**Kick-off: cleanroom material transport robot**

Operators in semiconductor assembly and test still walk lots between stations by hand, which costs their time and sends lots astray. We will build an autonomous mobile robot that carries lots in a closed cabinet. Operators load and unload it by hand. Plan on 60 a year.

**Load**
- Four lot carriers of 10 kg, each with a flat base of 355 × 235 mm, up to 400 mm high, with an RFID tag in the middle of the base. The robot must know which carriers are aboard.
- Carrier bases between 550 and 1,250 mm above the floor.

**Travel**
- 1 m/s, slopes of 5%, steps of 5 mm.
- An eight-hour shift on one charge. It recharges unattended, from 10 to 80% in 75 minutes.
- Within 850 × 850 mm in plan when travelling, and under 2,000 mm high. It must turn round in a 1,200 mm aisle.
- Under 200 kg empty, for the raised floor.

**Safety**
- ISO 3691-4 applies. It must see a person lying down (test body 200 mm high), ahead and behind.
- It must stop for people from 1 m/s, even down the slope with drive power lost.
- An emergency stop within reach from every side.
- It may not travel with the cabinet open or unlocked.
- Laden, it must not tip when leaned 10 degrees.
- One person must be able to free and push a dead robot.

**Cleanroom**
- Wiped daily with alcohol. No exposed drive grease. Static charge must reach the floor.
- Operators must see from any side that it is active, see whether carriers are aboard, and read its current job.

**Making**
We have the usual special-machine shop: machining, sheet metal, welding, plastics work and electrical assembly. Outside suppliers cast, mould, extrude, grind, coat, and make springs and circuit boards.

## Design

**What the brief means in newtons**

The mass budget is 145 kg empty, but the piece weights add up to about 166 kg. I size drive and brakes for the heavier figure: 206 kg laden, or 2,021 N.

- Slope: 2,021 × 0.05 = 101 N. Starting at 0.5 m/s² adds 103 N. On two wheels of 75 mm radius that is 204 × 0.075 / 2 = 7.7 N·m each.
- Energy: 177 W mean for 8 h = 1,416 Wh.

**1. Two layers of two carriers**

Four carriers abreast need 940 mm, and four stacked need 1,600 mm above a 550 mm start. Both break the size limits. Two shelves at 615 and 1,120 mm put the carrier bases at 621 and 1,126 mm. Each place has an acetal tray with a tag reader under its middle; the model still names plain acetal, which must become a dissipative grade.

**2. Drive wheels at mid-length**

Two independently driven wheels turn the robot about its own centre, so the bumper corners, rounded to 24 mm, sweep 2 × (√(274² + 353²) + 24) = 942 mm. With the axle 250 mm off centre, the far corners would sweep about 1,370 mm and block the aisle. Four casters carry the corners.

**3. Unsprung casters, sprung drive wheels**

Sprung casters would let a tall cabinet rock. I bolt the casters rigidly on selected shims and spring the drive wheels instead.

- A 6 N/mm spring, compressed 41 mm, gives 246 N. The arm's levers of 195 and 120 mm make that 400 N at the wheel; the drive unit's own weight brings it to about 470 N.
- The arm swings ±4.8°, or ±10 mm at the wheel.
- Its pivot is 42 mm above the floor, so traction changes the wheel load by 42/120 = 0.35 of its force. At axle height it would be 0.63.

A 1 m/s² stop on the level takes 103 N a wheel, which lowers its load to 470 − 0.35 × 103 = 434 N. It needs a friction of 0.24.

**4. The gearbox goes inside the wheel**

Both motors must stand in line within a 460 mm track. Gearbox, adapter, motor, brake and encoder are 212 mm long. Placed inboard of the arm, they would cross the middle plane by 38 mm. So the gearbox sits in a hollow 303 stainless spindle, and each unit ends 18 mm short of the middle.

- A 400 W servo motor through 20:1 gives 1.27 × 20 × 0.9 = 22.9 N·m rated, with the peak limited to 44 N·m. At 150 rpm the robot would reach 1.18 m/s.
- On a 5 mm step a drive wheel bears 27 mm nearer its arm's pivot, so it needs 470 × 120 / 93 × 0.027 = 16 N·m. The front casters, with half of the caster load, need about 311 N of push. The rated torque gives 611 N, and dry grip at 0.6 gives at least 466 N, in reverse, where the pivot lightens the wheels.
- Two 6814 bearings, 22 mm between centres, carry the wheel. Six pins in soft bushes pass the torque, 44 / (6 × 0.027) = 272 N each at the peak, so the gearbox shaft carries no wheel load.
- A lip seal and a closed cap with an O-ring keep the grease in.

**5. Stopping without the motors**

Spring-applied brakes of 0.5 N·m give 10 N·m a wheel: 267 N, or 1.29 m/s² laden. Down 5% that leaves 0.80 m/s². With 0.11 s of response, the robot stops from 1 m/s in 0.11 + 1/1.6 = 0.74 m. The fields reach 1.1 m. From the motors' 1.18 m/s the robot would need about 1.0 m of that, which leaves almost nothing beyond the scanner's error. So I limit the drives to 1 m/s and set the safety controller to trip at 1.05 m/s. From there the robot stops in 0.11 × 1.05 + 1.05² / 1.6 = 0.80 m, which leaves 0.30 m.

Both scanning planes are 128 mm high. At the head of a 5% slope the floor falls 0.05 × 1.2 m = 60 mm between the front casters and the field's end. A plane at 192 mm would pass 52 mm over a person lying there; 128 + 60 = 188 mm meets the 200 mm body by 12 mm. A bracket tilted by 0.6° would use that up, so shims under its four screws level each scanner. The screw rows are 25 mm apart, and steps of 0.1 mm bring the plane within 0.05/25 × 1.2 m = 2.4 mm. The front bracket also stands on two folded cheeks, whose bend angles don't tilt it.

Slots in the covers hide the flanks, so a scanner on each side hangs an upright curtain down to the floor. Its guard is welded to its bracket and hangs over it from above, where it takes 2 × atan(30/40) = 74° of the scanner's blind 90°. A guard held from below by a 24 mm bridge would shade the floor for 135 mm either side of the axle, where a loader's toes can reach the wheel. Switching edges wrap the bumper corners.

**6. A welded base around a low battery**

Profile framing has grooves that are hard to wipe, and a casting needs a pattern for only 60 a year. I choose laser-cut 304 plates, 4 to 6 mm thick, located by tabs and TIG-welded. The 48 V, 36 Ah lithium iron phosphate battery holds 1,728 Wh. It slides out at the rear. Two copper pads charge it at 30 A.

**7. Doors that open the corners**

Flat doors hinged at the corners would swing only about 350 mm, but leave at most 82 mm beside a carrier for a gloved hand. L-shaped doors, hinged in the end faces, open the side and half of each end. Their free edges swing 443 mm, which I accept. Slotted stays stop them at 110°.

Each lock's cam carries a coded tag. Its sensor sees the tag only when the door is shut and locked. Smoked polycarbonate windows show the carriers.

**8. A service band between base and cabinet**

The cabinet stands on four rubber buffers above a 6 mm aluminium deck. Converter, two circuit boards and network switch lie in that gap behind removable panels. Amber strips under the deck show activity all round, and a tilting screen on the roof shows the job.

**How it is made at 60 a year**

- Chassis, covers, cabinet and brackets: laser cutting and press-brake bends, with no dedicated tools. Bends need flat flanges and corner reliefs.
- Base covers: polished 430. Cabinet skins: 1.2 mm brushed 304.
- Drive arms, pivot forks and screen foot: milled 6061. Hubs, caps and buffer posts: turned 6061. Spindles, drive flanges, pivot tubes and pins: turned 303.
- Trays, fascia, bezel and windows: routed sheet.
- Bought: motors, gearboxes, bearings, tyres, casters, battery, scanners, locks, hinges, screen and electrical units.

**Cables**

Leads rise through the neck above the battery. Motor leads have slack for the arms' swing. All cabinet leads but the earth strap part at one coupler behind a band panel, and the rear door's stop lead hangs in a loop at the hinge.

**Assembly and service**

1. Weld and passivate the chassis.
2. Build the drive units on the bench; fit them, then the springs and casters.
3. Fit electrical panels, rear scanner, battery and front sensors, shimming each safety scanner level as it goes in.
4. Fit dressed covers, bumpers and lid.
5. Fit the dressed deck, then the side hatches and the band's end panels.
6. Lower the welded cabinet onto its buffers, plug in the harness and close the band.
7. Fit shelves, centre post, screen and doors; calibrate and test.

The battery leaves through its own hatch. The bumpers come off with the robot on its wheels.

**Check against the brief**

- Four 10 kg carriers, their size and loading height: met, with 360 × 240 mm pockets, at least 430 mm of clear height, and bases at 621 and 1,126 mm, within 550 to 1,250. Tag reading: to be tested.
- 1 m/s: met, with motors good for 1.18 m/s. Slope: met, 7.7 against 22.9 N·m. 5 mm step: met by calculation on a dry floor.
- Eight hours: met, using 82% of a new battery, which must be replaced before it ages below that. Recharge: 25.2 Ah at 30 A, less about 3 A for the electronics, takes 56 of the 75 minutes; the taper at the end is to be tested. Unattended, it needs a charging station, still to be designed.
- Plan size: met, 742 × 754 mm of 850 × 850 with doors shut. Height: met, 1,782 of 2,000 mm at the screen's highest tilt. Aisle: met, 942 of 1,200 mm; the fields for turning are to be set on site.
- Under 200 kg: met at 166 kg, though that is a seventh over budget: raise the budget or take 21 kg off.
- ISO 3691-4 and person detection: to be tested, once the safety functions' performance levels are worked out. By calculation both planes meet a person lying down, 200 − 128 = 72 mm under the limit on a level floor but only 12 mm under it at the head of a slope.
- Stop on the slope without power: met by calculation on a dry floor, 0.74 m from 1 m/s, and 0.80 m from the 1.05 m/s at which the safety controller trips, within fields of 1.1 m.
- Emergency stops: met, but the front face has none; its nearest is 55 mm round the corner.
- No travel with an open or unlocked door: met by the sensors and safety controller.
- 10° lean: estimated to hold to about 15°, but not shown; work it out from the laden centre of mass, with the casters turned inward and the springs pushing, then test.
- Freeing a dead robot: met by one lever for both brakes, but its hatch needs a hex key. Push force: to be tested.
- Alcohol, particles and grounding: to be tested. Drive grease is enclosed; conductive tyres and bonding straps lead charge away, provided that the hubs' anodising is masked at the bearing and tyre seats, which the drawings must add.
- Visible activity: met all round. Carriers and job: shown only on the door side. Ask the buyer whether "from any side" covers them; if so, it's a miss, and the other sides need windows and screens.

One hazard stays open: an abrupt forward start above about 12 N·m a wheel would lift the empty robot's front casters, so the drives must always ramp. What holds their 44 N·m back if the ramp fails must be settled before release.

design.py (build123d, millimetres) builds the pieces and their assembly, and ends with product, the parts list, where each made piece names the folder of its shop programs. Its other words: bodies: what moves as one, the first standing still; joins: how the copies of a body hold; joints: a tree, each at 0 in the pose drawn; stops: copies that meet at the end of a range; loops: pins that close a linkage; couples: gears, screws, belts and cables; rolls: how it runs on the floor; springs: their two ends; cables: drawn only; order: each copy with the way it comes from, and how far; show: about six seconds of the product at work; along: threaded on before the wire is fixed; carries: the load of its use; yearly: how many are made in a year; spec: the ratings, loads, sizes and flows of such a product; drives: what moves each axis; tools: tool points with their payload; tolerances: datums, sizes and fits that matter, by piece. Part 1 of 5:

FILE: design.py
"""Cleanroom material transport robot: a differential-drive base under a two-door stainless cabinet.

The headlights look along -y, the doors are on +x (the robot's left), and the floor is z = 0.
"""

import math
from functools import cache

from build123d import *


X, Y, Z = Vector(1, 0, 0), Vector(0, 1, 0), Vector(0, 0, 1)
BOTH = (1, -1)  # left then right, or rear then front
ENDS = (-1, 1)  # front then rear
PITCH = {3: 0.5, 4: 0.7, 5: 0.8, 6: 1.0, 8: 1.25}
CLEAR = {3: 3.4, 4: 4.5, 5: 5.5, 6: 6.6, 8: 9.0}

# Holes for M4 clinch nuts and 22 mm buttons, and the boards' spacers
CLINCH_HOLE = 5.4
STANDOFF_H = 8
BUTTON_HOLE = 22.5

# Overall
HALF_W = 275
HALF_L = 350
ROOF_Z = 1600

# Levels above the floor
SKIRT_Z = 60
BASE_TOP = 345
BAND_Z = 435
CABINET_Z = 535

# The base's covers
COVER_T = 1.5
COVER_RETURN = 24
COVER_FLANGE = 35
SEAM = 1
LID_Z = BASE_TOP - COVER_T
LID_SCREWS = [(s * 200, e * (HALF_L - 22)) for e in ENDS for s in BOTH]

# Headlights
LAMP_X = 155
LAMP_Z = 237
LAMP_D = 63
LAMP_RIM = 98
LENS_D = 86
LAMP_DEEP = 58

# Fascia
FASCIA_T = 8
FASCIA_R = 58
FASCIA_EDGE = 1.5
FASCIA_BAR = [(70, 152), (116, 183), (LAMP_X, 183), (LAMP_X, 280), (117, 280), (72, 241)]

# The safety scanner's slot
SCAN_SLOT_W = 170
SCAN_SLOT_H = 40
SCAN_Z = 128

# The rear safety scanner's slot
REAR_SLOT = (400, 26)
REAR_SCAN_Z = 128

# Ultrasonic sensors
SONAR_XS = (-248, -155, 155, 248)
SONAR_Z = 143
SONAR_D = 18
SONAR_DEEP = 48

# Depth camera and its bezel
CAMERA_Z = 293
CAMERA_SIZE = (90, 25, 25)
BEZEL_W = 104
BEZEL_H = 38
BEZEL_STAR = 46
BEZEL_T = 3
CAMERA_EYES = [(-30, 11), (0, 9), (30, 11)]

# The side hatches' pulls
PULL_Z = 190
PULL_W = 86
PULL_H = 30
PULL_RIM = 2
PULL_WALL, PULL_FLOOR, PULL_DEEP, PULL_LIP = 1.5, 3, 20, 7

# The hatches guard the wheels and the switchgear: two screws in the floor of each pull fix them to a bracket
PULL_SCREWS = [(s * 25, -PULL_LIP / 2) for s in BOTH]
HATCH_BRACKET_W, HATCH_BRACKET_LEG = 66, 29
HATCH_BRACKET_SCREWS = [(236, s * 15) for s in BOTH]

# Bumpers
BUMPER_Z = 45
BUMPER_TOP = 78
BUMPER_T = 3
BUMPER_Y = 359
BUMPER_X = 280
BUMPER_END = 292
EDGE_H, EDGE_T = 27, 18

# The bumpers' fixings: two level screws, reached from outside under the bumper, draw its block against an anchor on the floor plate
BUMPER_SCREW_X = 90
BLOCK_SCREW_X = 60
BLOCK_Y = 298
BLOCK_W = 20
ANCHOR_Y = BLOCK_Y - BLOCK_W
ANCHOR_SCREW_XS = (-65, -50, 50, 65)
BUMPER_TONGUE = 120
BUMPER_WING = (260, 28)
BUMPER_LEAD = (137, 66)

# Floor plate
FLOOR_Z = 26
FLOOR_T = 4
FLOOR_X = 140
FLOOR_Y = 310
FLOOR_TOP = FLOOR_Z + FLOOR_T

# Side plates and bulkheads
PLATE_T = 4
NECK_X = 130
NECK_Y = 150
TOP_T = 6
TOP_OPENINGS = ((150, 250), (210, 170))
LAP_Z = 200
NOSE_Z = 116
BAY_Y = NECK_Y - PLATE_T
NECK_TOP = BAND_Z - TOP_T
WING_X = HALF_W - COVER_T - 0.5

# Tabs that locate the plates for welding
TAB = 30
TAB_PLAY = 0.2
FLOOR_TABS = (-240, -90, 90, 240)
ROOF_TABS = (-95, 95)
MID_Z, MID_X = 166, 248
MID_TOP = MID_Z + PLATE_T

# Windows for motors and cables
MOTOR_WINDOW = 42
MOTOR_LEADS = (-118, 118, 158)
BAY_WINDOW = (100, 312, 340)
WING_HOLE = (200, 314)
WING_HOLE_D = 36
WING_WINDOW = (150, 240, 190, 280)
PANEL_WINDOW = (-105, 105, 200, 290)

# Fixings of covers and hatch catches
COVER_SCREW_X = 260
COVER_SCREW_ZS = (152, 255, 325)
CATCH_Z = 205
CATCH_SCREW_X = 261
CATCH_PITCH = 36
HATCH_FLANGE, HATCH_TOP = 12, LID_Z - 0.5
DECK_SCREWS = [(s * 97, e * 117) for e in ENDS for s in BOTH]

# Casters
CASTER_X = 210
CASTER_Y = 275
CASTER_H = 100
CASTER_D = 75
CASTER_W = 25
TRAIL = 25
CASTER_SWEEP = TRAIL + CASTER_D / 2 + 4
CASTER_PLATE_T = 6
SHIM_T, CASTER_MOUNT = 1, (66, 76)
CASTER_PLATE_Z = CASTER_H + SHIM_T + CASTER_PLATE_T / 2
CASTER_HOLES = [(s * 25, e * 30) for e in ENDS for s in BOTH]

# Battery
BATTERY_W = 190
BATTERY_L = 340
BATTERY_H = 160
BATTERY_OUT = 80  # behind the bulkhead
BATTERY_SLIDE = (-158, 340)
BATTERY_SCREWS = [(s * 108, z) for z in (215, 305) for s in BOTH]
BATTERY_SOCKETS = {"power": (60, 310), "charge plus": (-45, 215), "charge minus": (-45, 190), "key": (60, 270), "data": (-60, 310)}

# The battery's guides
GUIDE_X = BATTERY_W / 2 + 1.5
GUIDE_W = 10
GUIDE_T = 6
GUIDE_FLARE_Y = 260

# Battery hatch
HATCH_OPENING = (248, 168)
HATCH_SIZE = (280, 186)
HATCH_Z = 248
HATCH_SCREWS = [(s * 132, HATCH_Z + e * 70) for e in ENDS for s in BOTH]

# Charge contacts and key switch
CHARGE_AT = (-205, 200)
CHARGE_SIZE = (80, 110, 10)
CHARGE_PAD = (50, 26, 5)
CHARGE_PAD_Z = 20
CHARGE_POCKET = 4
KEY_AT = (205, 270)
CHARGE_SCREWS, PAD_SCREW_X = [(s * 30, e * 45) for e in ENDS for s in BOTH], 17

# The pads' terminals
TERMINAL_D, TERMINAL_L, TERMINAL_HOLE = 10, 13, 10.5
TERMINAL_OUT, TERMINAL_IN = [(TERMINAL_D, 0, 0.3), (TERMINAL_D, TERMINAL_L, 0.3)], [(CLEAR[5], 0), (CLEAR[5], TERMINAL_L)]
TERMINAL_WASHER_T = 1.2

# Wheel; x is the distance from the middle plane
WHEEL_D = 150
WHEEL_W = 50
WHEEL_X = 205
TYRE_BAND_D = 125
RATIO = 20
AXLE_Z = WHEEL_D / 2

# Drive arm
ARM_X = 174
ARM_T = 16
ARM_R = 50
BOSS_R = 18
TAIL_H = 20
TAIL_END = 119
TAIL_FILLET = 8

# Along the arm from the axle, and its swing
PIVOT_Y = -120
SPRING_Y = 75
STOP_Y = 105
SWING = 4.8
PIVOT_Z = 42  # low, so that traction and braking change the wheel's load by only a third of their force
PIVOT_AT = Vector(PIVOT_Y, PIVOT_Z - AXLE_Z)

# Spindle and seal
SPINDLE_X = 180
SPINDLE_L = 65
SPINDLE_WALL = 15
SPINDLE_CIRCLE = 43
SEAL_D = 75
SEAL_W = 8

# Wheel bearings 6814, back to back
BEARING_D = 70
BEARING_OD = 90
BEARING_W = 10
BEARING_X = 212
SPACER_W = 12
PRELOAD = 0.2  # the inner spacer is so much shorter, faced to suit its pair: the retainer takes up their play and preloads the balls
INNER_SPACER_W = SPACER_W - PRELOAD
BEARINGS_END = BEARING_X + 2 * BEARING_W + SPACER_W
BEARING_SHIM_T = 1.2
RETAINER_D = 76
RETAINER_T = 5

# Hub and cap
HUB_D = 120
RIM_D = 124
RIM_W = 3
CAP_CIRCLE = 53
CAP_SPIGOT = 6
CAP_X = WHEEL_X + WHEEL_W - CAP_SPIGOT
CAP_L = 12
CAP_DOME = (92, 22)
CAP_RECESS = (80, 14)
CAP_CENTRE = (22, 18.5)

# Pin and bush coupling: the cap's pins slide in soft bushes in the gearbox's flange, so that the shaft passes torque and carries no wheel load
DRIVE_BOSS_D = 30
DRIVE_FLANGE_D = 76
DRIVE_FLANGE_L = 26
DRIVE_FLANGE_T = 8
COUPLING_CIRCLE = 27
COUPLING_PINS = 6
COUPLING_PIN_D = 6
COUPLING_PIN_L = 18
COUPLING_BUSH_D = 14
SHAFT_WASHER_T = 2

# Gearbox, frame 60
SHAFT_D = 14
SHAFT_L = 30
SHAFT_COLLAR = 5
KEY_W = 5
KEY_L = 22
GEAR_D = 60
GEAR_PILOT = 40
GEAR_CIRCLE = 26
GEAR_L = 64
ADAPTER_L = 20

# Servo motor, frame 60
MOTOR_PILOT = 50
MOTOR_CIRCLE = 35
MOTOR_L = 76
BRAKE_L = 32
ENCODER_L = 20
SOCKET_H = 12
GEAR_FACE = SPINDLE_X + SPINDLE_L - SPINDLE_WALL
MOTOR_FACE = GEAR_FACE - GEAR_L - ADAPTER_L
DRIVE_FLANGE_X = GEAR_FACE + SHAFT_COLLAR
POWER_SOCKET_X, ENCODER_SOCKET_X = 84, 28
BRAKE_SOCKET_X, RELEASE_X = 46, 61
BRAKE_CLOCK = 60  # the brake's sockets lean so far forward from upright

# The brakes' release lever hangs under the right wheel roof, ahead of the tyre. Each Bowden cable reaches it in one quarter turn
LEVER_AT = (216, -99)
LEVER_SCREWS = [(8, s * 10) for s in BOTH]
LEVER_AXIS_Z = 36
LEVER_L = 55
LEVER_BACK = -10
BOWDEN_ENDS = [(-18, -s * 8, LEVER_AXIS_Z) for s in BOTH]
BOWDEN_R = 60

# Pivot
TUBE_X = 150
TUBE_L = 40
TUBE_SEAT = 22
PIN_D = 12
BUSH_OD = 14

# Pivot fork
FORK_W = 66
FORK_H = 40
FORK_GAP = 42.4
FORK_BASE = 6
FORK_TIP = 14
FORK_R = 3
FORK_LEAD = 1
FORK_DROP = 9  # of the pin, under the fork's middle
FORK_Z = PIVOT_Z + FORK_DROP
FORK_X, FORK_BACK = TUBE_X + TUBE_L / 2, BAY_Y + PIVOT_Y
FORK_SCREWS = [(s * 27, e * 13) for e in ENDS for s in BOTH]
FORK_DOWELS = (-13, 13)
DOWEL_D = 5

# Travel stop
STOP_BODY = 34
STOP_NECK = 16
STOP_D = 20
STOP_ZS = [PIVOT_Z + (Vector(STOP_Y, 0) - PIVOT_AT).rotate(Axis.Z, e * SWING).Y + e * STOP_D / 2 for e in ENDS]

# Suspension spring, 6 N/mm: each drive wheel presses with 470 N, and two fifths of the empty weight stay on the casters
SPRING_X = ARM_X + ARM_T / 2
SPRING_OD = 34
SPRING_WIRE = 3.5
SPRING_COILS = 9
SPRING_FREE = 118
SEAT_T = 4
SEAT_H = 14
SPRING_Z = AXLE_Z + TAIL_H / 2 + SEAT_T
SPRING_TOP = MID_TOP - SEAT_T
SPRING_PLATE_T = 6
JACK_SCREW_L = 50  # reaches its thread with the spring still free
SPRING_SCREWS = [(s * 13, e * 30) for e in ENDS for s in BOTH]
TAIL_SCREW_DEEP = 9
FLANGE_T = 8
KEYWAY_R = SHAFT_D / 2 + 2.3

# Blind threads as size and depth
FORK_THREAD = (6, 14)
STOP_THREAD = (6, 12)
HUB_THREAD = (5, 12)

# Turned outlines as (diameter, z) or (diameter, z, chamfer), from the lowest z upward
FLANGE_Z, LAND_Z = ARM_X + ARM_T - SPINDLE_X, BEARING_X - SPINDLE_X
SPINDLE_OUT = [(BEARING_D - 0.04, 0, 0.5), (BEARING_D - 0.04, FLANGE_Z), (98, FLANGE_Z, 0.5), (98, FLANGE_Z + FLANGE_T, 0.5), (SEAL_D, FLANGE_Z + FLANGE_T), (SEAL_D, LAND_Z, 1), (BEARING_D, LAND_Z), (BEARING_D, SPINDLE_L, 0.5)]
SPINDLE_IN = [(GEAR_D + 1, 0, 0.5), (GEAR_D + 1, SPINDLE_L - SPINDLE_WALL), (GEAR_PILOT, SPINDLE_L - SPINDLE_WALL, 0.5), (GEAR_PILOT, SPINDLE_L)]
HUB_OUT = [(RIM_D, -RIM_W, 0.5), (RIM_D, 0), (HUB_D, 0), (HUB_D, WHEEL_W, 1)]
HUB_IN = [(BEARING_OD, -RIM_W, 0.5), (BEARING_OD, SEAL_W - RIM_W), (84, SEAL_W - RIM_W), (84, BEARING_X - WHEEL_X), (BEARING_OD, BEARING_X - WHEEL_X), (BEARING_OD, WHEEL_W, 1)]
DRIVE_BOSS_L = DRIVE_FLANGE_L - DRIVE_FLANGE_T
DRIVE_FLANGE_OUT = [(DRIVE_BOSS_D, 0, 0.5), (DRIVE_BOSS_D, DRIVE_BOSS_L), (DRIVE_FLANGE_D, DRIVE_BOSS_L, 0.5), (DRIVE_FLANGE_D, DRIVE_FLANGE_L, 0.5)]
DRIVE_FLANGE_IN = [(SHAFT_D, 0, 0.3), (SHAFT_D, DRIVE_FLANGE_L, 0.3)]
CAP_OUT = [(BEARING_OD - 0.05, 0, 0.5), (BEARING_OD - 0.05, CAP_SPIGOT), (RIM_D, CAP_SPIGOT, 0.3), (RIM_D, CAP_L, 1), (CAP_DOME[0], CAP_L), (*CAP_DOME, 3)]
CAP_IN = [(CAP_RECESS[0], 0, 0.5), CAP_RECESS, (CAP_CENTRE[0], CAP_RECESS[1]), CAP_CENTRE, (0, CAP_CENTRE[1]), (0, CAP_DOME[1])]
CAP_GROOVE = (87.6, 2, 4.15)  # for an O-ring of 1.5 cord
INNER_SPACER_OUT, INNER_SPACER_IN = [(76, 0, 0.3), (76, INNER_SPACER_W, 0.3)], [(BEARING_D + 0.2, 0, 0.3), (BEARING_D + 0.2, INNER_SPACER_W, 0.3)]
OUTER_SPACER_OUT, OUTER_SPACER_IN = [(BEARING_OD - 0.2, 0, 0.3), (BEARING_OD - 0.2, SPACER_W, 0.3)], [(84, 0, 0.3), (84, SPACER_W, 0.3)]
TUBE_OUT = [(28, 0, 0.5), (28, ARM_X - TUBE_X), (TUBE_SEAT + 0.04, ARM_X - TUBE_X), (TUBE_SEAT + 0.04, TUBE_L, 0.5)]
TUBE_IN = [(BUSH_OD, 0, 0.5), (BUSH_OD, TUBE_L, 0.5)]
PIN_OUT = [(18, -3, 0.5), (18, 0), (PIN_D - 0.04, 0), (PIN_D - 0.04, FORK_W + 4.5, 0.8)]
PIN_GROOVE = (9, FORK_W + 0.3, FORK_W + 1.45)  # for a DIN 6799 clip of 9
STOP_OUT = [(18, 0, 0.5), (18, STOP_BODY, 0.5), (12, STOP_BODY), (12, STOP_BODY + STOP_NECK, 0.8)]
SEAT_OUT = [(SPRING_OD, 0, 0.5), (SPRING_OD, SEAT_T, 0.5), (26, SEAT_T), (26, SEAT_H, 1.5)]
SEAT_IN = [(CLEAR[6], 0), (CLEAR[6], TAIL_SCREW_DEEP), (11, TAIL_SCREW_DEEP), (11, SEAT_H)]

# Mounting panels; u runs along them and v up
PANEL_Z = 245
PANEL_L = 272
PANEL_H = 126
PANEL_T = 6
PANEL_SCREWS = [(s * 125, e * 53) for e in ENDS for s in BOTH]

# Units on the panels
DRIVE_US = (-52, -95)
DRIVE_SIZE = (36, 90, 90)
EAR_V = 57
RAIL_U = 47
RAIL_L = 160
SHORT_RAIL_U = -80
SHORT_RAIL_L = 106
RAIL_H = 7.5
PRECHARGE_U = -17
CONTACTOR_US = (46, 10)
BREAKER_U = 82
BRANCH_U = 109
MODULE_H = 84
RAIL_STOP_US, SHORT_RAIL_STOP_US = (-29, 121), (-128, -32)
LEAD_WINDOW = (NECK_X + 14, NECK_X + 72, DRIVE_US[1] - 18, DRIVE_US[0] + 18)
COMPUTER_U = 45
COMPUTER_SIZE = (140, 90, 55)
COMPUTER_EAR_U = 62

# Sensor bracket
BRACKET_T = 3
BRACKET_Z = FLOOR_TOP + SHIM_T  # on shims, which level the scanners
BRACKET_W = 160
BRACKET_Y = -266
BRACKET_FOOT = -205
BRACKET_SCREWS = [(s * 55, y) for y in (-242, -217) for s in BOTH]
BRACKET_WINDOWS = ((150, (70, 50)), (225, (70, 50)))
BRACKET_CHEEK_TOP = 125  # under the scanner's leads
BRACKET_FOOT_SIZE = (35, 47)
REAR_BRACKET_W = 90
REAR_BRACKET_SCREWS = [(s * 30, y) for y in (-242, -217) for s in BOTH]
CAMERA_SCREW_X = 22.5
CAMERA_SLOT = 4  # sets the camera's gap to the cover
CAMERA_Y = -HALF_L + COVER_T + 1 + CAMERA_SIZE[1] / 2

# Safety scanners; heights from their underside
SAFETY_SIZE = 80
SAFETY_BODY = 45
SAFETY_Y = BRACKET_Y - SAFETY_SIZE / 2
SAFETY_ZS = [z - SCAN_SLOT_H / 2 - SAFETY_BODY for z in (SCAN_Z, REAR_SCAN_Z)]
SAFETY_SCREWS = [(s * 25, 35) for s in BOTH]
SAFETY_PLUGS, SAFETY_PLUG_Z = (-22, 0, 22), 12

# The supply board's outlets and their watts
BRAKE_WATTS = 9
OUTLETS = {
    "computer": 30,
    "safety logic": 15,  # with both side scanners, the door sensors and the sounder
    "safety outputs": 2 * BRAKE_WATTS + 5,  # with both contactors' coils, the precharge relay and the enables
    "front safety": 6,
    "front signals": 15,
    "front scanner": 4,
    "screen": 8,
    "band signals": 17,
    "network": 8,
    "rear scanner": 4,
    "rear safety": 6,
    "drive logic": 8,
}

# Circuit boards
BOARD_T = 1.6
BOARD_R = 3
BOARD_INSET = 4.5
SIGNAL_SIZE = (100, 70)
SUPPLY_SIZE = (130, 70)
SIGNAL_Z = 225
SIGNAL_PLUGS = {"supply": (-42, 9), "bus": (-42, -9), **{f"load {k + 1}": (-27 + 18 * k, 28) for k in range(4)}, **{f"sensor {k + 1}": (-27 + 18 * k, -28) for k in range(4)}}
SUPPLY_PLUGS = {"supply": (-55, 0), **{name: (-45 + 18 * (k % 6), 27 if k < 6 else -27) for k, name in enumerate(OUTLETS)}}

# Deck and black band
DECK_T = 6
BAND_T = 2
BAND_TOP = CABINET_Z - 7  # the buffers' travel
BAND_GAP = 4
POST_W = 30
DECK_TOP = BAND_Z + DECK_T
POST_X = HALF_W - BAND_T - POST_W / 2
POST_Y = HALF_L - BAND_T - POST_W / 2
POST_MID_X = 128
BAND_SCREW_ZS = (466, 520)

# Reset button and sounder in the band's sides
BAND_BUTTON_U = 240
BAND_BUTTON_Z = 482
BUTTON_DEEP = 42

# Light strips
STRIP_INSET = 20
STRIP_R = 50
STRIP_T = 10
STRIP_Z = 404
STRIP_H = 34
STRIP_END = 48
STRIP_GAP = 1.5

# The strips' carriers
CARRIER_T = 1.5
CARRIER_Z = 385
CARRIER_FLANGE = 24
CARRIER_X, CARRIER_Y = HALF_W - STRIP_INSET - STRIP_T, HALF_L - STRIP_INSET - STRIP_T
CARRIER_SCREWS = [(s * x, y) for s in BOTH for x, y in ((70, 15 - CARRIER_Y), (CARRIER_X - 15, -170), (CARRIER_X - 15, -85))]
STRIP_LEAD_Y = 60

# Laser scanners
LIDAR_W = 60
LIDAR_BODY = 50
LIDAR_HOOD = 52
LIDAR_L = 86
LIDAR_SCREW = 22
SIDE_SOCKET_XS, SIDE_SOCKET_Z = (-14, 14), 20
NAV_SOCKET_XS, NAV_SOCKET_Z = (-18, 0, 18), 38

# The side scanners' brackets, and the guards that hang over them
SIDE_LIDAR_X = 278
SIDE_LIDAR_Z = 384
SIDE_BRACKET_W = 76
GUARD_X = 371
GUARD_Z = 347
GUARD_TOP = 427
GUARD_W = 60  # within the scanner's blind sector, 45 degrees either side of upright
SIDE_SCREW = (231, 24)
NAV_LIDAR_Y = 225

# Cable ways in the deck
DECK_WINDOW = (120, 140)
DECK_SIDE_HOLE = (190, 56)
DECK_NAV_Y = 166
DECK_NAV_SLOT = (64, 22)
DECK_HOLE_D = 30
BUFFERS = [(s * 190, e * 230) for e in ENDS for s in BOTH]

# Buffers under the cabinet
BUFFER_POST_H = 54
BUFFER_H = 30
BUFFER_D = 40
POST_FOOT_THREAD = (6, 14)
POST_SIDE_THREAD = (4, 8)
BUFFER_THREAD = (8, 15)
BUFFER_POST_OUT = [(38, 0, 1), (38, BUFFER_POST_H, 1)]

# Units on the deck
UNIT_Y = 270
UNIT_SIZE = (150, 80, 36)
UNIT_EAR = 83
SUPPLY_AT = (-178, -140)
SIGNAL_AT = (-168, 140)
ANTENNA_Z = 485
COUPLER_SIZE, COUPLER_EAR = (32, 88, 32), 51

# Cabinet
SKIN_T = 1.2
PAN_T = 1.5
SILL_H = 12
ROOF_RIM = 18
PAN_X = HALF_W - SKIN_T
PAN_Y = HALF_L - SKIN_T
PAN_TOP = CABINET_Z + SILL_H
ROOF_UNDER = ROOF_Z - SKIN_T

# Hinges
HINGE_X = 9
HINGE_OUT = 6
HINGE_ZS = (780, 1289)
HINGE_H = 90
HINGE_LEAF = 23
HINGE_T = 3
HINGE_HOLE = (14, 30)

# Doors
DOOR_Z = 549
DOOR_TOP = 1580
DOOR_GAP = 2
DOOR_RETURN = 21
DOOR_OPEN = 110
DOOR_AJAR = 15

# Returned edges, and the angles that close the doors' corners and the hinge edges to boxes
DOOR_LIP = 12
HINGE_RETURN = 25
BRACE_W = 24
JAMB_T = 1.5
JAMB_X = -22
EARTH_X = -7
JAMB_FOOT, JAMB_FOOT_AT = (58, 130, 6), (-23, 282)
JAMB_Z = PAN_TOP + JAMB_FOOT[2]

# Windows
WINDOW_Y = 177
WINDOW_ZS = (813, 1322)
WINDOW_W = 204
WINDOW_H = 302
WINDOW_R = 20

# Panes and their clamp frames
PANE_LAP = 18
PANE_T = 4
PANE_HOLE = 8.5
FRAME_T = 3
PANE_STUDS = [(s * (WINDOW_W + PANE_LAP) / 2, e * (WINDOW_H + PANE_LAP) / 2) for e in ENDS for s in BOTH]

# Handles
HANDLE_Y = 30
HANDLE_Z = 1063
HANDLE_PITCH = 108
HANDLE_OUT = 30
HANDLE_D = 12

# Locks
LOCK_Y = 36
LOCK_Z = 1315
LOCK_D = 19
LOCK_FLATS = 16
CAM_T = 4
CAM_REACH = 32

# Lock cams
CAM_W = 22
CAM_NOSE = 1.6
CAM_RAMP = 20

# Door ribs and nut plates
RIB_T = 3
RIB_W = 17
RIB_GUSSET = 110
NUT_PLATE_T = 5

# Roof beam, which carries the stays and the screen
ROOF_BEAM_T, ROOF_BEAM_XS = 4, (131, 221)
ROOF_BEAM_Z = ROOF_UNDER - ROOF_BEAM_T

# Door stays
STAY_POST = (146, 225)
STAY_Z = 1565
STAY_T = 5
STAY_W = 22

# The stays' pivots and pins
STAY_PIVOT, STAY_PIN = (252, 270), 8
STAY_PLAY = 0.4
STAY_NECK = STAY_T + 0.4
STAY_THREAD = (4, 11)
RIB_TOP = DOOR_TOP - 3
STAY_BUSH_L = RIB_TOP - RIB_T - STAY_Z - STAY_T + STAY_NECK
STAY_BUSH_OUT = [(STAY_PIN, 0, 0.3), (STAY_PIN, STAY_NECK), (15, STAY_NECK), (15, STAY_BUSH_L, 0.5)]
STAY_BUSH_IN = [(4.3, 0), (4.3, STAY_BUSH_L)]

# On its post each stay slides between two nylon washers, which a wave washer of several turns presses with about 90 N
NYLON_T, WAVE_GAP = 1.6, 3
STAY_POST_NECK, STAY_POST_Z = STAY_T + 2 * NYLON_T + WAVE_GAP, STAY_Z - NYLON_T - WAVE_GAP
STAY_POST_L = ROOF_BEAM_Z - STAY_POST_Z
STAY_POST_OUT = [(STAY_PIN, 0, 0.3), (STAY_PIN, STAY_POST_NECK), (15, STAY_POST_NECK), (15, STAY_POST_L, 0.5)]

# Centre post
MULLION_X = 245
MULLION_T = 5
MULLION_W = 40
GASKET_T = 6
CLEAT_T = 4
CLEAT_LEG = 90
CLEAT_HOLE = 28
MULLION_SCREW_Y = 10

# Shelves
SHELF_ZS = (615, 1120)
SHELF_T = 3
SHELF_BACK = -222
SHELF_Y = 322
SHELF_DROP = 30
SHELF_LIP = 20
SHELF_HOLE = 20

# Shelf ledges
LEDGE_T = 2
LEDGE_W = 55
LEDGE_DROP = 30
LEDGE_XS = (-220, -25)
SHELF_SCREW_XS = (-200, -45)
SHELF_SCREW_Y = 303

# Carrier trays and tag readers
TRAY_AT = (15, 150)
TRAY_SIZE = (400, 280, 10)
TRAY_RIM = 20
TRAY_POCKET = 4
TRAY_R = 10
TRAY_LEAD = 2
READER_D = 30
READER_L = 43
TRAY_SCREWS = [(s * (TRAY_SIZE[0] - TRAY_RIM) / 2, e * 100) for e in ENDS for s in BOTH]

# Floor beams, and the bond between deck and cabinet
BEAM_T = 2
BEAM_W = 56
BEAM_LIP = 18
BEAM_L = 2 * (HALF_W - BAND_T - 7)  # room to sway inside the band
SILL_BEAM_X = 188
DECK_EARTH = (110, 0)
LUG_H = 1.5
BEAM_Z = DECK_TOP + BUFFER_POST_H + BUFFER_H

# Cable duct
DUCT_W = 70
DUCT_D = 46
DUCT_LIP = 16
DUCT_ZS = (600, 1520)
HARNESS_X = -243
HARNESS_HOLE = 40
READER_HOLE = 36
BUTTON_LEAD_HOLE = 25

# Saddles that carry the leads of the screen and the door sensors under the roof
SADDLES, SADDLE_H = [(x, -30) for x in (40, -150)], 27

# Three stop buttons at the handles' height: on the blind wall's front corner, on the rear wall, and on the rear door
STOP_BUTTON_Z = HANDLE_Z
BLIND_BUTTON_Y, REAR_BUTTON_X, DOOR_BUTTON_Y = -295, -140, 280
BLIND_SADDLE_YS, REAR_SADDLE_XS, DOOR_SADDLE_XS = (-170, 170), (-205, -75), (90, 185)
WALL_LEAD = 24  # their leads run so far inside the walls' outer faces

# Coded door sensors behind the centre post: each reads an actuator on its lock's cam, and so reports the door shut and locked
CAM_FLAG, CAM_FLAG_W = 55, 16
ACTUATOR_SIZE = (14, 25, 8)
ACTUATOR_SCREWS = [(0, e * 8) for e in ENDS]
SWITCH_SIZE = (26, 40, 18)
SWITCH_GAP = 5  # half of the assured range
SWITCH_Y = LOCK_Y - ACTUATOR_SIZE[0] / 2 - SWITCH_GAP - SWITCH_SIZE[0] / 2
SWITCH_SCREWS = [(0, e * 11) for e in ENDS]
SWITCH_SEAT, SWITCH_SLOT = 12, 4  # the screws' seats, and how far the sensor slides on them

# Screen, in its own frame about the tilt axis: u forward, v up
SCREEN_PIVOT = (195, -90, ROOF_Z + 36)
SCREEN_TILT = 9
SCREEN_RANGE = (-48, 12)
SCREEN_W = 250
SCREEN_H = 135
SCREEN_T = 26
SCREEN_U = 47
SCREEN_V = -8
SCREEN_RIM = 7
VESA = 75

# The screen's foot and arm
FOOT_L = 50
FOOT_W = 40
FOOT_T = 14
LUG_T = 10
LUG_R = 18
FOOT_SCREWS = [(s * 15, -18) for s in BOTH]
SCREEN_ARM_T = 4

# Tilt stop, friction washers, cable gland and VESA 75 holes
TILT_PIN_R = 11.5
TILT_PIN_D = 5
SCREEN_HOLE = (165, -55)
SCREEN_HOLE_D = 20.5
FRICTION_T = 1
KEYED_T = 2
DISC_SPRING_H = 0.8
KEYED_Z = SCREEN_ARM_T + FRICTION_T
SCREEN_MID = SCREEN_V + SCREEN_H / 2
VESA_HOLES = [(s * VESA / 2, SCREEN_MID + e * VESA / 2) for e in ENDS for s in BOTH]


def swung(point, angle):
    """Where a point (x, y) of the rear door lies when that door is open by the angle."""
    hinge = Vector(HINGE_X, HALF_L + HINGE_OUT)
    return hinge + (Vector(*point) - hinge).rotate(Axis.Z, angle)


STAY_SHUT, STAY_OPEN = ((swung(STAY_PIVOT, angle) - Vector(*STAY_POST)).length for angle in (0, DOOR_OPEN))


# Features that many pieces share
def toward(at, way, x=None):
    """A place at a point, with its z along the way."""
    return Plane(origin=at, x_dir=x, z_dir=way).location


def block(x0, x1, y0, y1, z0, z1, mode=Mode.ADD):
    with Locations(((x0 + x1) / 2, (y0 + y1) / 2, (z0 + z1) / 2)):
        Box(abs(x1 - x0), abs(y1 - y0), abs(z1 - z0), mode=mode)


def bosses(spots, way, d, length, mode=Mode.ADD):
    with Locations(*[toward(Vector(spot), way) for spot in spots]):
        Cylinder(d / 2, length, align=(Align.CENTER, Align.CENTER, Align.MIN), mode=mode)


def holes(spots, way, d, depth):
    bosses(spots, way, d, depth, Mode.SUBTRACT)


def blind_threads(spots, way, d, depth):
    """Tapped so deep, and drilled three pitches deeper."""
    holes(spots, way, d, depth)
    holes(spots, way, round(d - PITCH[d], 1), depth + 3 * PITCH[d])


def countersunk(spots, way, d, depth):
    """Clearance holes for ISO 10642 screws."""
    holes(spots, way, CLEAR[d], depth)
    with Locations(*[toward(Vector(spot), way) for spot in spots]):
        Cone(1.12 * d, d / 2, 0.62 * d, align=(Align.CENTER, Align.CENTER, Align.MIN), mode=Mode.SUBTRACT)


def cut_circles(spots, d):
    with Locations(*spots):
        Circle(d / 2, mode=Mode.SUBTRACT)


def cut_window(u0, u1, v0, v1, r=0):
    with Locations(((u0 + u1) / 2, (v0 + v1) / 2)):
        if r:
            RectangleRounded(abs(u1 - u0), abs(v1 - v0), r, mode=Mode.SUBTRACT)
        else:
            Rectangle(abs(u1 - u0), abs(v1 - v0), mode=Mode.SUBTRACT)


def symmetric(half):
    """An outline from its right half."""
    return [*half, *[(-u, v) for u, v in reversed(half)]]


def on_circle(r, count, first=0):
    return [(r * math.cos(math.radians(first + 360 * k / count)), r * math.sin(math.radians(first + 360 * k / count))) for k in range(count)]


def corners(size, inset):
    return [(s * (size[0] / 2 - inset), e * (size[1] / 2 - inset)) for e in ENDS for s in BOTH]


def lathe_section(outside, inside=None):
    """The corners (radius, z) of a turned section, up the outside and down the inside, with their chamfers."""
    inside = inside or [(0, outside[0][1]), (0, outside[-1][1])]
    rows = [*outside, *reversed(inside)]
    points = [Vector(row[0] / 2, row[1]) for row in rows]
    section = []
    for k, (row, point) in enumerate(zip(rows, points)):
        beside = (points[k - 1], points[(k + 1) % len(points)])
        section += [point + (other - point).normalized() * row[2] for other in beside] if len(row) > 2 else [point]
    return [(point.X, point.Y) for point in section]


def turned(outside, inside=None):
    with BuildSketch(Plane.XZ) as section:
        Polygon(*lathe_section(outside, inside), align=None)
    revolve(section.sketch, Axis.Z)


def grooved(groove, outer):
    d, z0, z1 = groove
    with BuildSketch(Plane.XZ) as section:
        Polygon((d / 2, z0), (outer, z0), (outer, z1), (d / 2, z1), align=None)
    revolve(section.sketch, Axis.Z, mode=Mode.SUBTRACT)


def folded(plane, line, t, r=None):
    """The section of a sheet that lies on the left of a square-cornered line, bent with inner radius r (one thickness if left out)."""
    r, points = r or t, [Vector(point) for point in line]
    lefts = [Z.cross((b - a).normalized()) for a, b in zip(points, points[1:])]
    others = [points[0] + lefts[0] * t, *[p + (a + b) * t for p, a, b in zip(points[1:], lefts, lefts[1:])], points[-1] + lefts[-1] * t]
    with BuildSketch(plane) as section:
        Polygon(*points, *reversed(others), align=None)
        for point, other, a, b in zip(points[1:], others[1:], lefts, lefts[1:]):
            inner, outer = (other, point) if a.cross(b).Z > 0 else (point, other)
            fillet(section.vertices().sort_by_distance(inner)[0], r)
            fillet(section.vertices().sort_by_distance(outer)[0], r + t)
    return section.sketch


def flange(middle, length, out, up, t, height, relief=False):
    """A flange on the edge of a sheet. middle lies on the outer corner; the sheet runs out to it, and the flange rises along up."""
    plane = Plane(origin=middle, x_dir=out, z_dir=out.cross(up))
    if relief:
        with Locations(plane.location):
            with Locations((-t, t / 2)):
                Box(2 * t, t, length, mode=Mode.SUBTRACT)
            with Locations(*[(-1.5 * t, t / 2, s * (length + 1.5 * t) / 2) for s in BOTH]):
                Box(3 * t, t, 1.5 * t, mode=Mode.SUBTRACT)
    extrude(folded(plane, [(-3 * t, 0), (0, 0), (0, height)], t), length / 2, both=True)


# The welded chassis
@cache
def make_floor_plate():
    with BuildPart() as part:
        with BuildSketch():
            RectangleRounded(2 * FLOOR_X, 2 * FLOOR_Y, 5)
            with Locations(*[(s * (NECK_X - PLATE_T / 2), y) for s in BOTH for y in FLOOR_TABS]):
                Rectangle(PLATE_T + 1, TAB + 2 * TAB_PLAY, mode=Mode.SUBTRACT)
            cut_circles(BRACKET_SCREWS + [(x, -y) for x, y in REAR_BRACKET_SCREWS], 4)
            cut_circles([(x, e * ANCHOR_Y) for x in ANCHOR_SCREW_XS for e in ENDS], 5)
        extrude(amount=FLOOR_T)
    return part.part


@cache
def make_side_plate():
    with BuildPart() as part:
        with BuildSketch(Plane.YZ):
            Polygon(*symmetric([(FLOOR_Y - 5, FLOOR_TOP), (FLOOR_Y - 5, NOSE_Z), (NECK_Y + 10, LAP_Z), (BAY_Y, LAP_Z), (BAY_Y, NECK_TOP)]), align=None)
            with Locations(*[(y, FLOOR_TOP) for y in FLOOR_TABS]):
                Rectangle(TAB, 2 * FLOOR_T - 1)
            cut_window(-MOTOR_WINDOW, MOTOR_WINDOW, FLOOR_Z - 10, MOTOR_LEADS[2], 8)
            cut_window(MOTOR_LEADS[0], 0, *MOTOR_LEADS[1:], 8)
            cut_window(-BAY_WINDOW[0], *BAY_WINDOW, 8)
            cut_window(*PANEL_WINDOW, 15)
            cut_window(STOP_Y - 16, STOP_Y + 16, *STOP_ZS, 5)
            with Locations(*[(y, MID_Z + PLATE_T / 2) for y in ROOF_TABS]):
                Rectangle(TAB + 2 * TAB_PLAY, PLATE_T + TAB_PLAY, mode=Mode.SUBTRACT)
            cut_circles([(u, PANEL_Z + v) for u, v in PANEL_SCREWS], 4)
        extrude(amount=PLATE_T / 2, both=True)
    return part.part


@cache
def make_bulkhead():
    seat, back = HATCH_TOP - COVER_T, HALF_W - HATCH_FLANGE - 3
    notch = [(WING_X, seat - 2), (WING_X - 2, seat), (back, seat), (back, LID_Z)]  # carries the side hatch by its flange
    with BuildPart() as part:
        with BuildSketch(Plane.XZ):
            Polygon(*symmetric([(FORK_X + FORK_W / 2 + 5, FLOOR_TOP), (WING_X, SKIRT_Z + 6), *notch, (NECK_X, LID_Z), (NECK_X, NECK_TOP)]), align=None)
            cut_window(-BATTERY_W / 2 - 3, BATTERY_W / 2 + 3, MID_Z, MID_TOP + BATTERY_H + 4, 2)
            cut_window(-85, 85, 60, 135, 15)
            cut_circles(BATTERY_SCREWS, 4)
            for s in BOTH:
                cut_window(s * (NECK_X - PLATE_T - TAB_PLAY / 2), s * (NECK_X + TAB_PLAY / 2), FLOOR_Z, LAP_Z + TAB_PLAY)
                with Locations((s * CASTER_X, CASTER_PLATE_Z)):
                    Rectangle(TAB + 2 * TAB_PLAY, CASTER_PLATE_T + TAB_PLAY, mode=Mode.SUBTRACT)
                cut_circles([(s * FORK_X + u, FORK_Z + v) for u, v in FORK_SCREWS], CLEAR[6])
                cut_circles([(s * (FORK_X + FORK_DOWELS[0]), FORK_Z)], DOWEL_D + 0.2)
                with Locations((s * (FORK_X + FORK_DOWELS[1]), FORK_Z)):
                    SlotCenterToCenter(2, DOWEL_D + 0.2, mode=Mode.SUBTRACT)
                cut_circles([(s * COVER_SCREW_X, z) for z in COVER_SCREW_ZS], CLEAR[5])
                cut_circles([(s * CATCH_SCREW_X, CATCH_Z + e * CATCH_PITCH / 2) for e in ENDS], 4)
                cut_window(s * WING_WINDOW[0], s * WING_WINDOW[1], *WING_WINDOW[2:], 15)
                cut_circles([(s * WING_HOLE[0], WING_HOLE[1])], WING_HOLE_D)
        extrude(amount=PLATE_T / 2, both=True)
    return part.part


GUIDE_LINE = [(GUIDE_X, NECK_Y), (GUIDE_X, GUIDE_FLARE_Y), (HATCH_OPENING[0] / 2, BATTERY_SLIDE[1])]


@cache
def make_battery_shelf():
    with BuildPart() as part:
        with BuildSketch():  # runs on to the hatch, for the battery to slide on
            Polygon(*symmetric([(BATTERY_W / 2 + 1, BATTERY_SLIDE[0]), (BATTERY_W / 2 + 1, NECK_Y), *[(x + GUIDE_W + 3, y) for x, y in GUIDE_LINE]]), align=None)
            for e in ENDS:
                cut_window(-70, 70, e * 12, e * 125, 15)
            cut_window(-70, 70, NECK_Y + 20, BATTERY_SLIDE[1] - 20, 15)
        extrude(amount=PLATE_T)
    return part.part


@cache
def make_battery_guide():
    with BuildPart() as part:  # flares to the hatch's width, and leads the battery into the bulkhead's window
        with BuildSketch() as outline:
            Polygon(*[(x + GUIDE_W, y) for x, y in GUIDE_LINE], *reversed(GUIDE_LINE), align=None)
            fillet(outline.vertices().filter_by(lambda v: abs(v.Y - GUIDE_FLARE_Y) < 0.01), 40)
        extrude(amount=GUIDE_T / 2, both=True)
    return part.part


@cache
def make_wheel_roof():
    with BuildPart() as part:
        with BuildSketch():
            with Locations(((NECK_X + MID_X) / 2, 0)):
                Rectangle(MID_X - NECK_X, 2 * BAY_Y)
            with Locations(*[(NECK_X, y) for y in ROOF_TABS]):
                Rectangle(2 * PLATE_T - 1, TAB)
            cut_window(*LEAD_WINDOW, 10)
            cut_circles([(SPRING_X, SPRING_Y)], SPRING_OD + 4)
            cut_circles([(SPRING_X + u, SPRING_Y + v) for u, v in SPRING_SCREWS], 5)
            cut_circles([(LEVER_AT[0] + u, LEVER_AT[1] + v) for u, v in LEVER_SCREWS], CLEAR[4])
            cut_circles(HATCH_BRACKET_SCREWS, 4)
        extrude(amount=PLATE_T / 2, both=True)
    return part.part


@cache
def make_caster_plate():
    with BuildPart() as part:
        with BuildSketch() as outline:
            end = CASTER_Y + CASTER_MOUNT[1] / 2 + 4
            Polygon((NECK_X, NECK_Y), (MID_X, NECK_Y), (MID_X, end), (NECK_X, end), align=None)
            fillet(outline.vertices().group_by(Axis.Y)[-1], 8)
            with Locations((CASTER_X, NECK_Y)):
                Rectangle(TAB, 2 * PLATE_T - 1)
            cut_circles([(CASTER_X + u, CASTER_Y + v) for u, v in CASTER_HOLES], 6)
        extrude(amount=CASTER_PLATE_T / 2, both=True)
    return part.part


@cache
def make_caster_shim():
    with BuildPart() as part:  # swapped for a thinner or thicker one until all four casters stand
        with BuildSketch():
            RectangleRounded(*CASTER_MOUNT, 6)
            cut_circles(CASTER_HOLES, CLEAR[6])
        extrude(amount=SHIM_T)
    return part.part


@cache
def make_top_frame():
    with BuildPart() as part:
        with BuildSketch():
            Rectangle(2 * NECK_X, 2 * NECK_Y)
            for size in TOP_OPENINGS:
                RectangleRounded(*size, 20, mode=Mode.SUBTRACT)
            cut_circles(DECK_SCREWS, 6)
        extrude(amount=TOP_T)
    return part.part


# The drive unit: z runs outward along the axle, and x rearward
def arm_outline():
    lean = math.degrees(math.acos((ARM_R - BOSS_R) / PIVOT_AT.length))
    with BuildSketch() as outline:
        Circle(ARM_R)
        with Locations(PIVOT_AT):
            Circle(BOSS_R)
        low, high = (PIVOT_AT.normalized().rotate(Axis.Z, s * lean) for s in BOTH)
        Polygon(*[(at.X, at.Y) for at in (high * ARM_R, PIVOT_AT + high * BOSS_R, PIVOT_AT + low * BOSS_R, low * ARM_R)], align=None)
        with Locations((TAIL_END / 2, 0)):
            RectangleRounded(TAIL_END, TAIL_H, 4)
        fillet([v for v in outline.vertices() if 0 < v.X < ARM_R and abs(abs(v.Y) - TAIL_H / 2) < 0.01], TAIL_FILLET)
    return outline.sketch


@cache
def make_drive_arm():
    with BuildPart() as part:
        extrude(arm_outline(), ARM_T)
        holes([(0, 0, 0)], Z, BEARING_D, ARM_T)
        holes([PIVOT_AT], Z, TUBE_SEAT, ARM_T)
        chamfer([e for e in part.edges().filter_by(GeomType.CIRCLE) if e.is_closed], 0.5)
        holes([*on_circle(SPINDLE_CIRCLE, 4), (STOP_Y, 0)], Z, CLEAR[6], ARM_T)
        holes([(SPRING_Y, TAIL_H / 2, ARM_T / 2)], -Y, 6, TAIL_H)
    return part.part


@cache
def make_pivot_fork():
    with BuildPart() as part:
        with BuildSketch(Plane.YZ.offset(-FORK_BACK)):
            RectangleRounded(FORK_H, FORK_W, FORK_R)
        extrude(amount=FORK_BACK + FORK_TIP)
        block(FORK_BASE - FORK_BACK, FORK_TIP, -FORK_H, FORK_H, -FORK_GAP / 2, FORK_GAP / 2, Mode.SUBTRACT)
        chamfer(part.edges().filter_by(Axis.Y).group_by(Axis.X)[-1].sort_by_distance((0, 0, 0))[:2], FORK_LEAD)
        holes([(0, -FORK_DROP, -FORK_W / 2)], Z, PIN_D, FORK_W)
        blind_threads([(-FORK_BACK, v, u) for u, v in FORK_SCREWS], X, *FORK_THREAD)
        holes([(-FORK_BACK, 0, u) for u in FORK_DOWELS], X, DOWEL_D - 0.02, FORK_BASE)
    return part.part


@cache
def make_pivot_tube():
    with BuildPart() as part:
        turned(TUBE_OUT, TUBE_IN)
    return part.part


@cache
def make_pivot_pin():
    with BuildPart() as part:
        turned(PIN_OUT)
        grooved(PIN_GROOVE, PIN_D)
    return part.part


@cache
def make_stop_pin():
    with BuildPart() as part:
        turned(STOP_OUT)
        blind_threads([(0, 0, 0)], Z, *STOP_THREAD)
    return part.part


@cache
def make_spindle():
    with BuildPart() as part:
        turned(SPINDLE_OUT, SPINDLE_IN)
        holes([(x, y, FLANGE_Z) for x, y in on_circle(SPINDLE_CIRCLE, 4)], Z, 6, FLANGE_T)
        holes([(x, y, SPINDLE_L) for x, y in on_circle(GEAR_CIRCLE, 4, 45)], -Z, CLEAR[5], SPINDLE_WALL)
    return part.part

@cache
def make_wheel_hub():
    with BuildPart() as part:
        turned(HUB_OUT, HUB_IN)
        blind_threads([(x, y, WHEEL_W) for x, y in on_circle(CAP_CIRCLE, 6)], -Z, *HUB_THREAD)
    return part.part


COUPLING_HOLES = on_circle(COUPLING_CIRCLE, COUPLING_PINS, 30)


@cache
def make_drive_flange():
    with BuildPart() as part:
        turned(DRIVE_FLANGE_OUT, DRIVE_FLANGE_IN)
        block(0, KEYWAY_R, -KEY_W / 2, KEY_W / 2, 0, DRIVE_FLANGE_L, Mode.SUBTRACT)  # keyway to DIN 6885
        holes([(x, y, DRIVE_BOSS_L) for x, y in COUPLING_HOLES], Z, COUPLING_BUSH_D, DRIVE_FLANGE_T)
    return part.part


@cache
def make_wheel_cap():
    with BuildPart() as part:
        turned(CAP_OUT, CAP_IN)
        grooved(CAP_GROOVE, BEARING_OD / 2)
        holes([(x, y, CAP_SPIGOT) for x, y in on_circle(CAP_CIRCLE, 6)], Z, CLEAR[5], CAP_L)
        holes(COUPLING_HOLES, Z, COUPLING_PIN_D - 0.02, CAP_DOME[1])
    return part.part


@cache
def make_bearing_retainer():
    with BuildPart() as part:
        with BuildSketch():
            Circle(RETAINER_D / 2)
            Circle(DRIVE_BOSS_D / 2 + 1, mode=Mode.SUBTRACT)
        extrude(amount=RETAINER_T)
        countersunk([(x, y, RETAINER_T) for x, y in on_circle(GEAR_CIRCLE, 4, 45)], -Z, 5, RETAINER_T)
    return part.part


@cache
def make_bearing_shim():
    with BuildPart() as part:  # swapped for a thinner or thicker one until it stands 0.05 proud of the spindle, so that the retainer clamps the inner rings
        with BuildSketch():
            Circle(39)
            Circle(BEARING_D / 2 + 0.15, mode=Mode.SUBTRACT)
        extrude(amount=BEARING_SHIM_T)
    return part.part


@cache
def make_inner_spacer():
    with BuildPart() as part:
        turned(INNER_SPACER_OUT, INNER_SPACER_IN)
    return part.part


@cache
def make_outer_spacer():
    with BuildPart() as part:
        turned(OUTER_SPACER_OUT, OUTER_SPACER_IN)
    return part.part


@cache
def make_spring_seat():
    with BuildPart() as part:
        turned(SEAT_OUT, SEAT_IN)
    return part.part


@cache
def make_spring():
    with BuildPart() as part:
        bosses([(0, 0, 0)], Z, SPRING_OD, SPRING_TOP - SPRING_Z)
        holes([(0, 0, 0)], Z, SPRING_OD - 2 * SPRING_WIRE, SPRING_TOP - SPRING_Z)
    return part.part


@cache
def make_spring_plate():
    with BuildPart() as part:
        with BuildSketch():
            RectangleRounded(46, 80, 8)
            cut_circles([(0, 0)], 6)
            cut_circles(SPRING_SCREWS, CLEAR[5])
        extrude(amount=SPRING_PLATE_T)
    return part.part


# Mounting panels and brackets
DRIVE_SCREWS = [(u, e * EAR_V) for u in DRIVE_US for e in ENDS]
RAIL_SCREWS = [(RAIL_U + e * (RAIL_L / 2 - 12), 0) for e in ENDS]
COMPUTER_SCREWS = [(COMPUTER_U + s * COMPUTER_EAR_U, e * EAR_V) for s in BOTH for e in ENDS]
SHORT_RAIL_SCREWS = [(SHORT_RAIL_U + e * (SHORT_RAIL_L / 2 - 12), 0) for e in ENDS]


def mounting_panel(threads):
    with BuildSketch() as outline:
        RectangleRounded(PANEL_L, PANEL_H, 5)
        cut_circles(PANEL_SCREWS, CLEAR[4])
        cut_circles(threads, 4)
    extrude(outline.sketch, PANEL_T)


@cache
def make_power_panel():
    with BuildPart() as part:
        mounting_panel(DRIVE_SCREWS + RAIL_SCREWS)
    return part.part


@cache
def make_computer_panel():
    with BuildPart() as part:
        mounting_panel(COMPUTER_SCREWS + SHORT_RAIL_SCREWS)
    return part.part


def scanner_seat(z, foot_screws):
    """A bracket's holes for its foot, and for a safety scanner whose underside lies at z."""
    holes([(x, y, BRACKET_Z) for x, y in foot_screws], Z, CLEAR[4], BRACKET_T)
    holes([(x, BRACKET_Y, z + v) for x, v in SAFETY_SCREWS], Y, CLEAR[5], BRACKET_T)
    with BuildSketch(Plane.XZ.offset(-BRACKET_Y)) as window:
        with Locations((0, z + SAFETY_PLUG_Z)):
            RectangleRounded(2 * SAFETY_PLUGS[-1] + 20, 20, 6)
    extrude(window.sketch, -BRACKET_T, mode=Mode.SUBTRACT)


@cache
def make_rear_scanner_bracket():
    with BuildPart() as part:
        line = [(BRACKET_Y, SAFETY_ZS[1] + SAFETY_BODY), (BRACKET_Y, BRACKET_Z), (BRACKET_FOOT, BRACKET_Z)]
        extrude(folded(Plane.YZ, line, BRACKET_T), REAR_BRACKET_W / 2, both=True)
        scanner_seat(SAFETY_ZS[1], REAR_BRACKET_SCREWS)
    return part.part


@cache
def make_sensor_bracket():
    """Stands on two cheeks, which brace the web and keep the scanner level whatever the bends' angles."""
    top, low = CAMERA_Z - CAMERA_SIZE[2] / 2, BRACKET_Z + 3 * BRACKET_T
    foot_w, foot_l = BRACKET_FOOT_SIZE
    with BuildPart() as part:
        line = [(CAMERA_Y - 10, top - BRACKET_T), (BRACKET_Y, top - BRACKET_T), (BRACKET_Y, low)]
        extrude(folded(Plane.YZ, line, BRACKET_T), BRACKET_W / 2, both=True)
        for s in BOTH:
            flange((s * BRACKET_W / 2, BRACKET_Y, (low + BRACKET_CHEEK_TOP) / 2), BRACKET_CHEEK_TOP - low, s * X, Y, BRACKET_T, BRACKET_FOOT - BRACKET_Y, relief=True)
            flange((s * BRACKET_W / 2, BRACKET_FOOT - foot_l / 2, BRACKET_Z), foot_l, -Z, -s * X, BRACKET_T, foot_w)
        scanner_seat(SAFETY_ZS[0], BRACKET_SCREWS)
        with BuildSketch(Plane.XZ.offset(-BRACKET_Y)):
            for z, size in BRACKET_WINDOWS:
                with Locations((0, z)):
                    RectangleRounded(*size, 10)
        extrude(amount=-BRACKET_T, mode=Mode.SUBTRACT)
        holes([(x, BRACKET_Y, SIGNAL_Z + z) for x, z in corners(SIGNAL_SIZE, BOARD_INSET)], Y, 3, BRACKET_T)
        with BuildSketch(Plane.XY.offset(top)):
            with Locations(*[(s * CAMERA_SCREW_X, CAMERA_Y) for s in BOTH]):
                SlotCenterToCenter(CAMERA_SLOT, CLEAR[3], rotation=90)
        extrude(amount=-BRACKET_T, mode=Mode.SUBTRACT)
    return part.part


def bare_board(size):
    with BuildSketch() as outline:
        RectangleRounded(*size, BOARD_R)
        cut_circles(corners(size, BOARD_INSET), 3.2)
    extrude(outline.sketch, BOARD_T)


@cache
def make_signal_board():
    with BuildPart() as part:
        bare_board(SIGNAL_SIZE)
    return part.part


@cache
def make_supply_board():
    with BuildPart() as part:
        bare_board(SUPPLY_SIZE)
    return part.part


# The base's covers
def end_cover(end):
    """The wrapped panel at the front (-1) or rear (1), with a flange for the lid."""
    half = [(HALF_W - COVER_RETURN, NECK_Y), (HALF_W, NECK_Y), (HALF_W, HALF_L)]
    line = [(end * x, end * y) for x, y in symmetric(half)]
    extrude(folded(Plane.XY.offset(SKIRT_Z), line, COVER_T), LID_Z - SKIRT_Z)
    flange((0, end * HALF_L, LID_Z), 2 * (HALF_W - COVER_FLANGE - 20), Z, -end * Y, COVER_T, COVER_FLANGE, relief=True)
    holes([(s * COVER_SCREW_X, end * NECK_Y, z) for s in BOTH for z in COVER_SCREW_ZS], end * Y, CLINCH_HOLE, COVER_T)
    holes([(s * CATCH_SCREW_X, end * NECK_Y, CATCH_Z + e * CATCH_PITCH / 2) for s in BOTH for e in ENDS], end * Y, 6, COVER_T)
    block(-BUMPER_LEAD[0] - 7, 7 - BUMPER_LEAD[0], end * HALF_L, end * (HALF_L - COVER_T), SKIRT_Z, BUMPER_LEAD[1] + 6, Mode.SUBTRACT)  # for the bumper's lead
    holes([(x, y, LID_Z) for x, y in LID_SCREWS if y * end > 0], -Z, CLINCH_HOLE, COVER_T)


@cache
def make_front_cover():
    with BuildPart() as part:
        end_cover(-1)
        with BuildSketch(Plane.XZ.offset(HALF_L)):
            with Locations(*[(s * LAMP_X, LAMP_Z) for s in BOTH]):
                Circle(LAMP_D / 2 + 0.3)
            with Locations(*[(x, SONAR_Z) for x in SONAR_XS]):
                Circle(SONAR_D / 2 + 0.25)
            with Locations((0, SCAN_Z)):
                RectangleRounded(SCAN_SLOT_W + 4, SCAN_SLOT_H + 4, 10)
            with Locations((0, CAMERA_Z)):
                SlotOverall(BEZEL_W - 20, BEZEL_H - 18)
        extrude(amount=-COVER_T, mode=Mode.SUBTRACT)
    return part.part


@cache
def make_rear_cover():
    with BuildPart() as part:
        end_cover(1)
        with BuildSketch(Plane.XZ.offset(-HALF_L)):
            with Locations((0, HATCH_Z)):
                RectangleRounded(*HATCH_OPENING, 4)
            with Locations(CHARGE_AT):
                RectangleRounded(CHARGE_PAD[0], 2 * CHARGE_PAD_Z + CHARGE_PAD[1], 6)
            with Locations((0, REAR_SCAN_Z)):
                RectangleRounded(*REAR_SLOT, 8)
            with Locations(KEY_AT):
                Circle(BUTTON_HOLE / 2)
            with Locations(*HATCH_SCREWS, *[(CHARGE_AT[0] + u, CHARGE_AT[1] + v) for u, v in CHARGE_SCREWS]):
                Circle(CLINCH_HOLE / 2)
        extrude(amount=COVER_T, mode=Mode.SUBTRACT)
    return part.part


@cache
def make_battery_hatch():
    with BuildPart() as part:
        with BuildSketch():
            RectangleRounded(*HATCH_SIZE, 8)
            cut_circles([(x, z - HATCH_Z) for x, z in HATCH_SCREWS], CLEAR[4])
        extrude(amount=COVER_T)
    return part.part


@cache
def make_side_hatch():
    with BuildPart() as part:
        with BuildSketch(Plane.YZ):
            with Locations((0, (SKIRT_Z + HATCH_TOP) / 2)):
                Rectangle(2 * (NECK_Y - SEAM), HATCH_TOP - SKIRT_Z)
            with Locations((0, PULL_Z)):
                SlotOverall(PULL_W + 0.4, PULL_H + 0.4, mode=Mode.SUBTRACT)
        extrude(amount=-COVER_T)
        flange((0, 0, HATCH_TOP), 2 * (NECK_Y - SEAM), Z, -X, COVER_T, HATCH_FLANGE, relief=True)
    return part.part


@cache
def make_hatch_bracket():
    face = HALF_W - PULL_DEEP
    with BuildPart() as part:
        extrude(folded(Plane.XZ, [(face - HATCH_BRACKET_LEG, MID_TOP), (face, MID_TOP), (face, MID_TOP + HATCH_BRACKET_LEG)], PLATE_T), HATCH_BRACKET_W / 2, both=True)
        holes([(x, y, MID_TOP) for x, y in HATCH_BRACKET_SCREWS], Z, CLEAR[5], PLATE_T)
        holes([(face, u, PULL_Z + v) for u, v in PULL_SCREWS], -X, 4, PLATE_T)
    return part.part


@cache
def make_base_lid():
    with BuildPart() as part:
        with BuildSketch():
            RectangleRounded(2 * HALF_W, 2 * HALF_L, 2 * COVER_T)
            RectangleRounded(2 * NECK_X + 3, 2 * NECK_Y + 3, 1, mode=Mode.SUBTRACT)
            cut_circles(LID_SCREWS, CLEAR[5])
        extrude(amount=COVER_T)
    return part.part
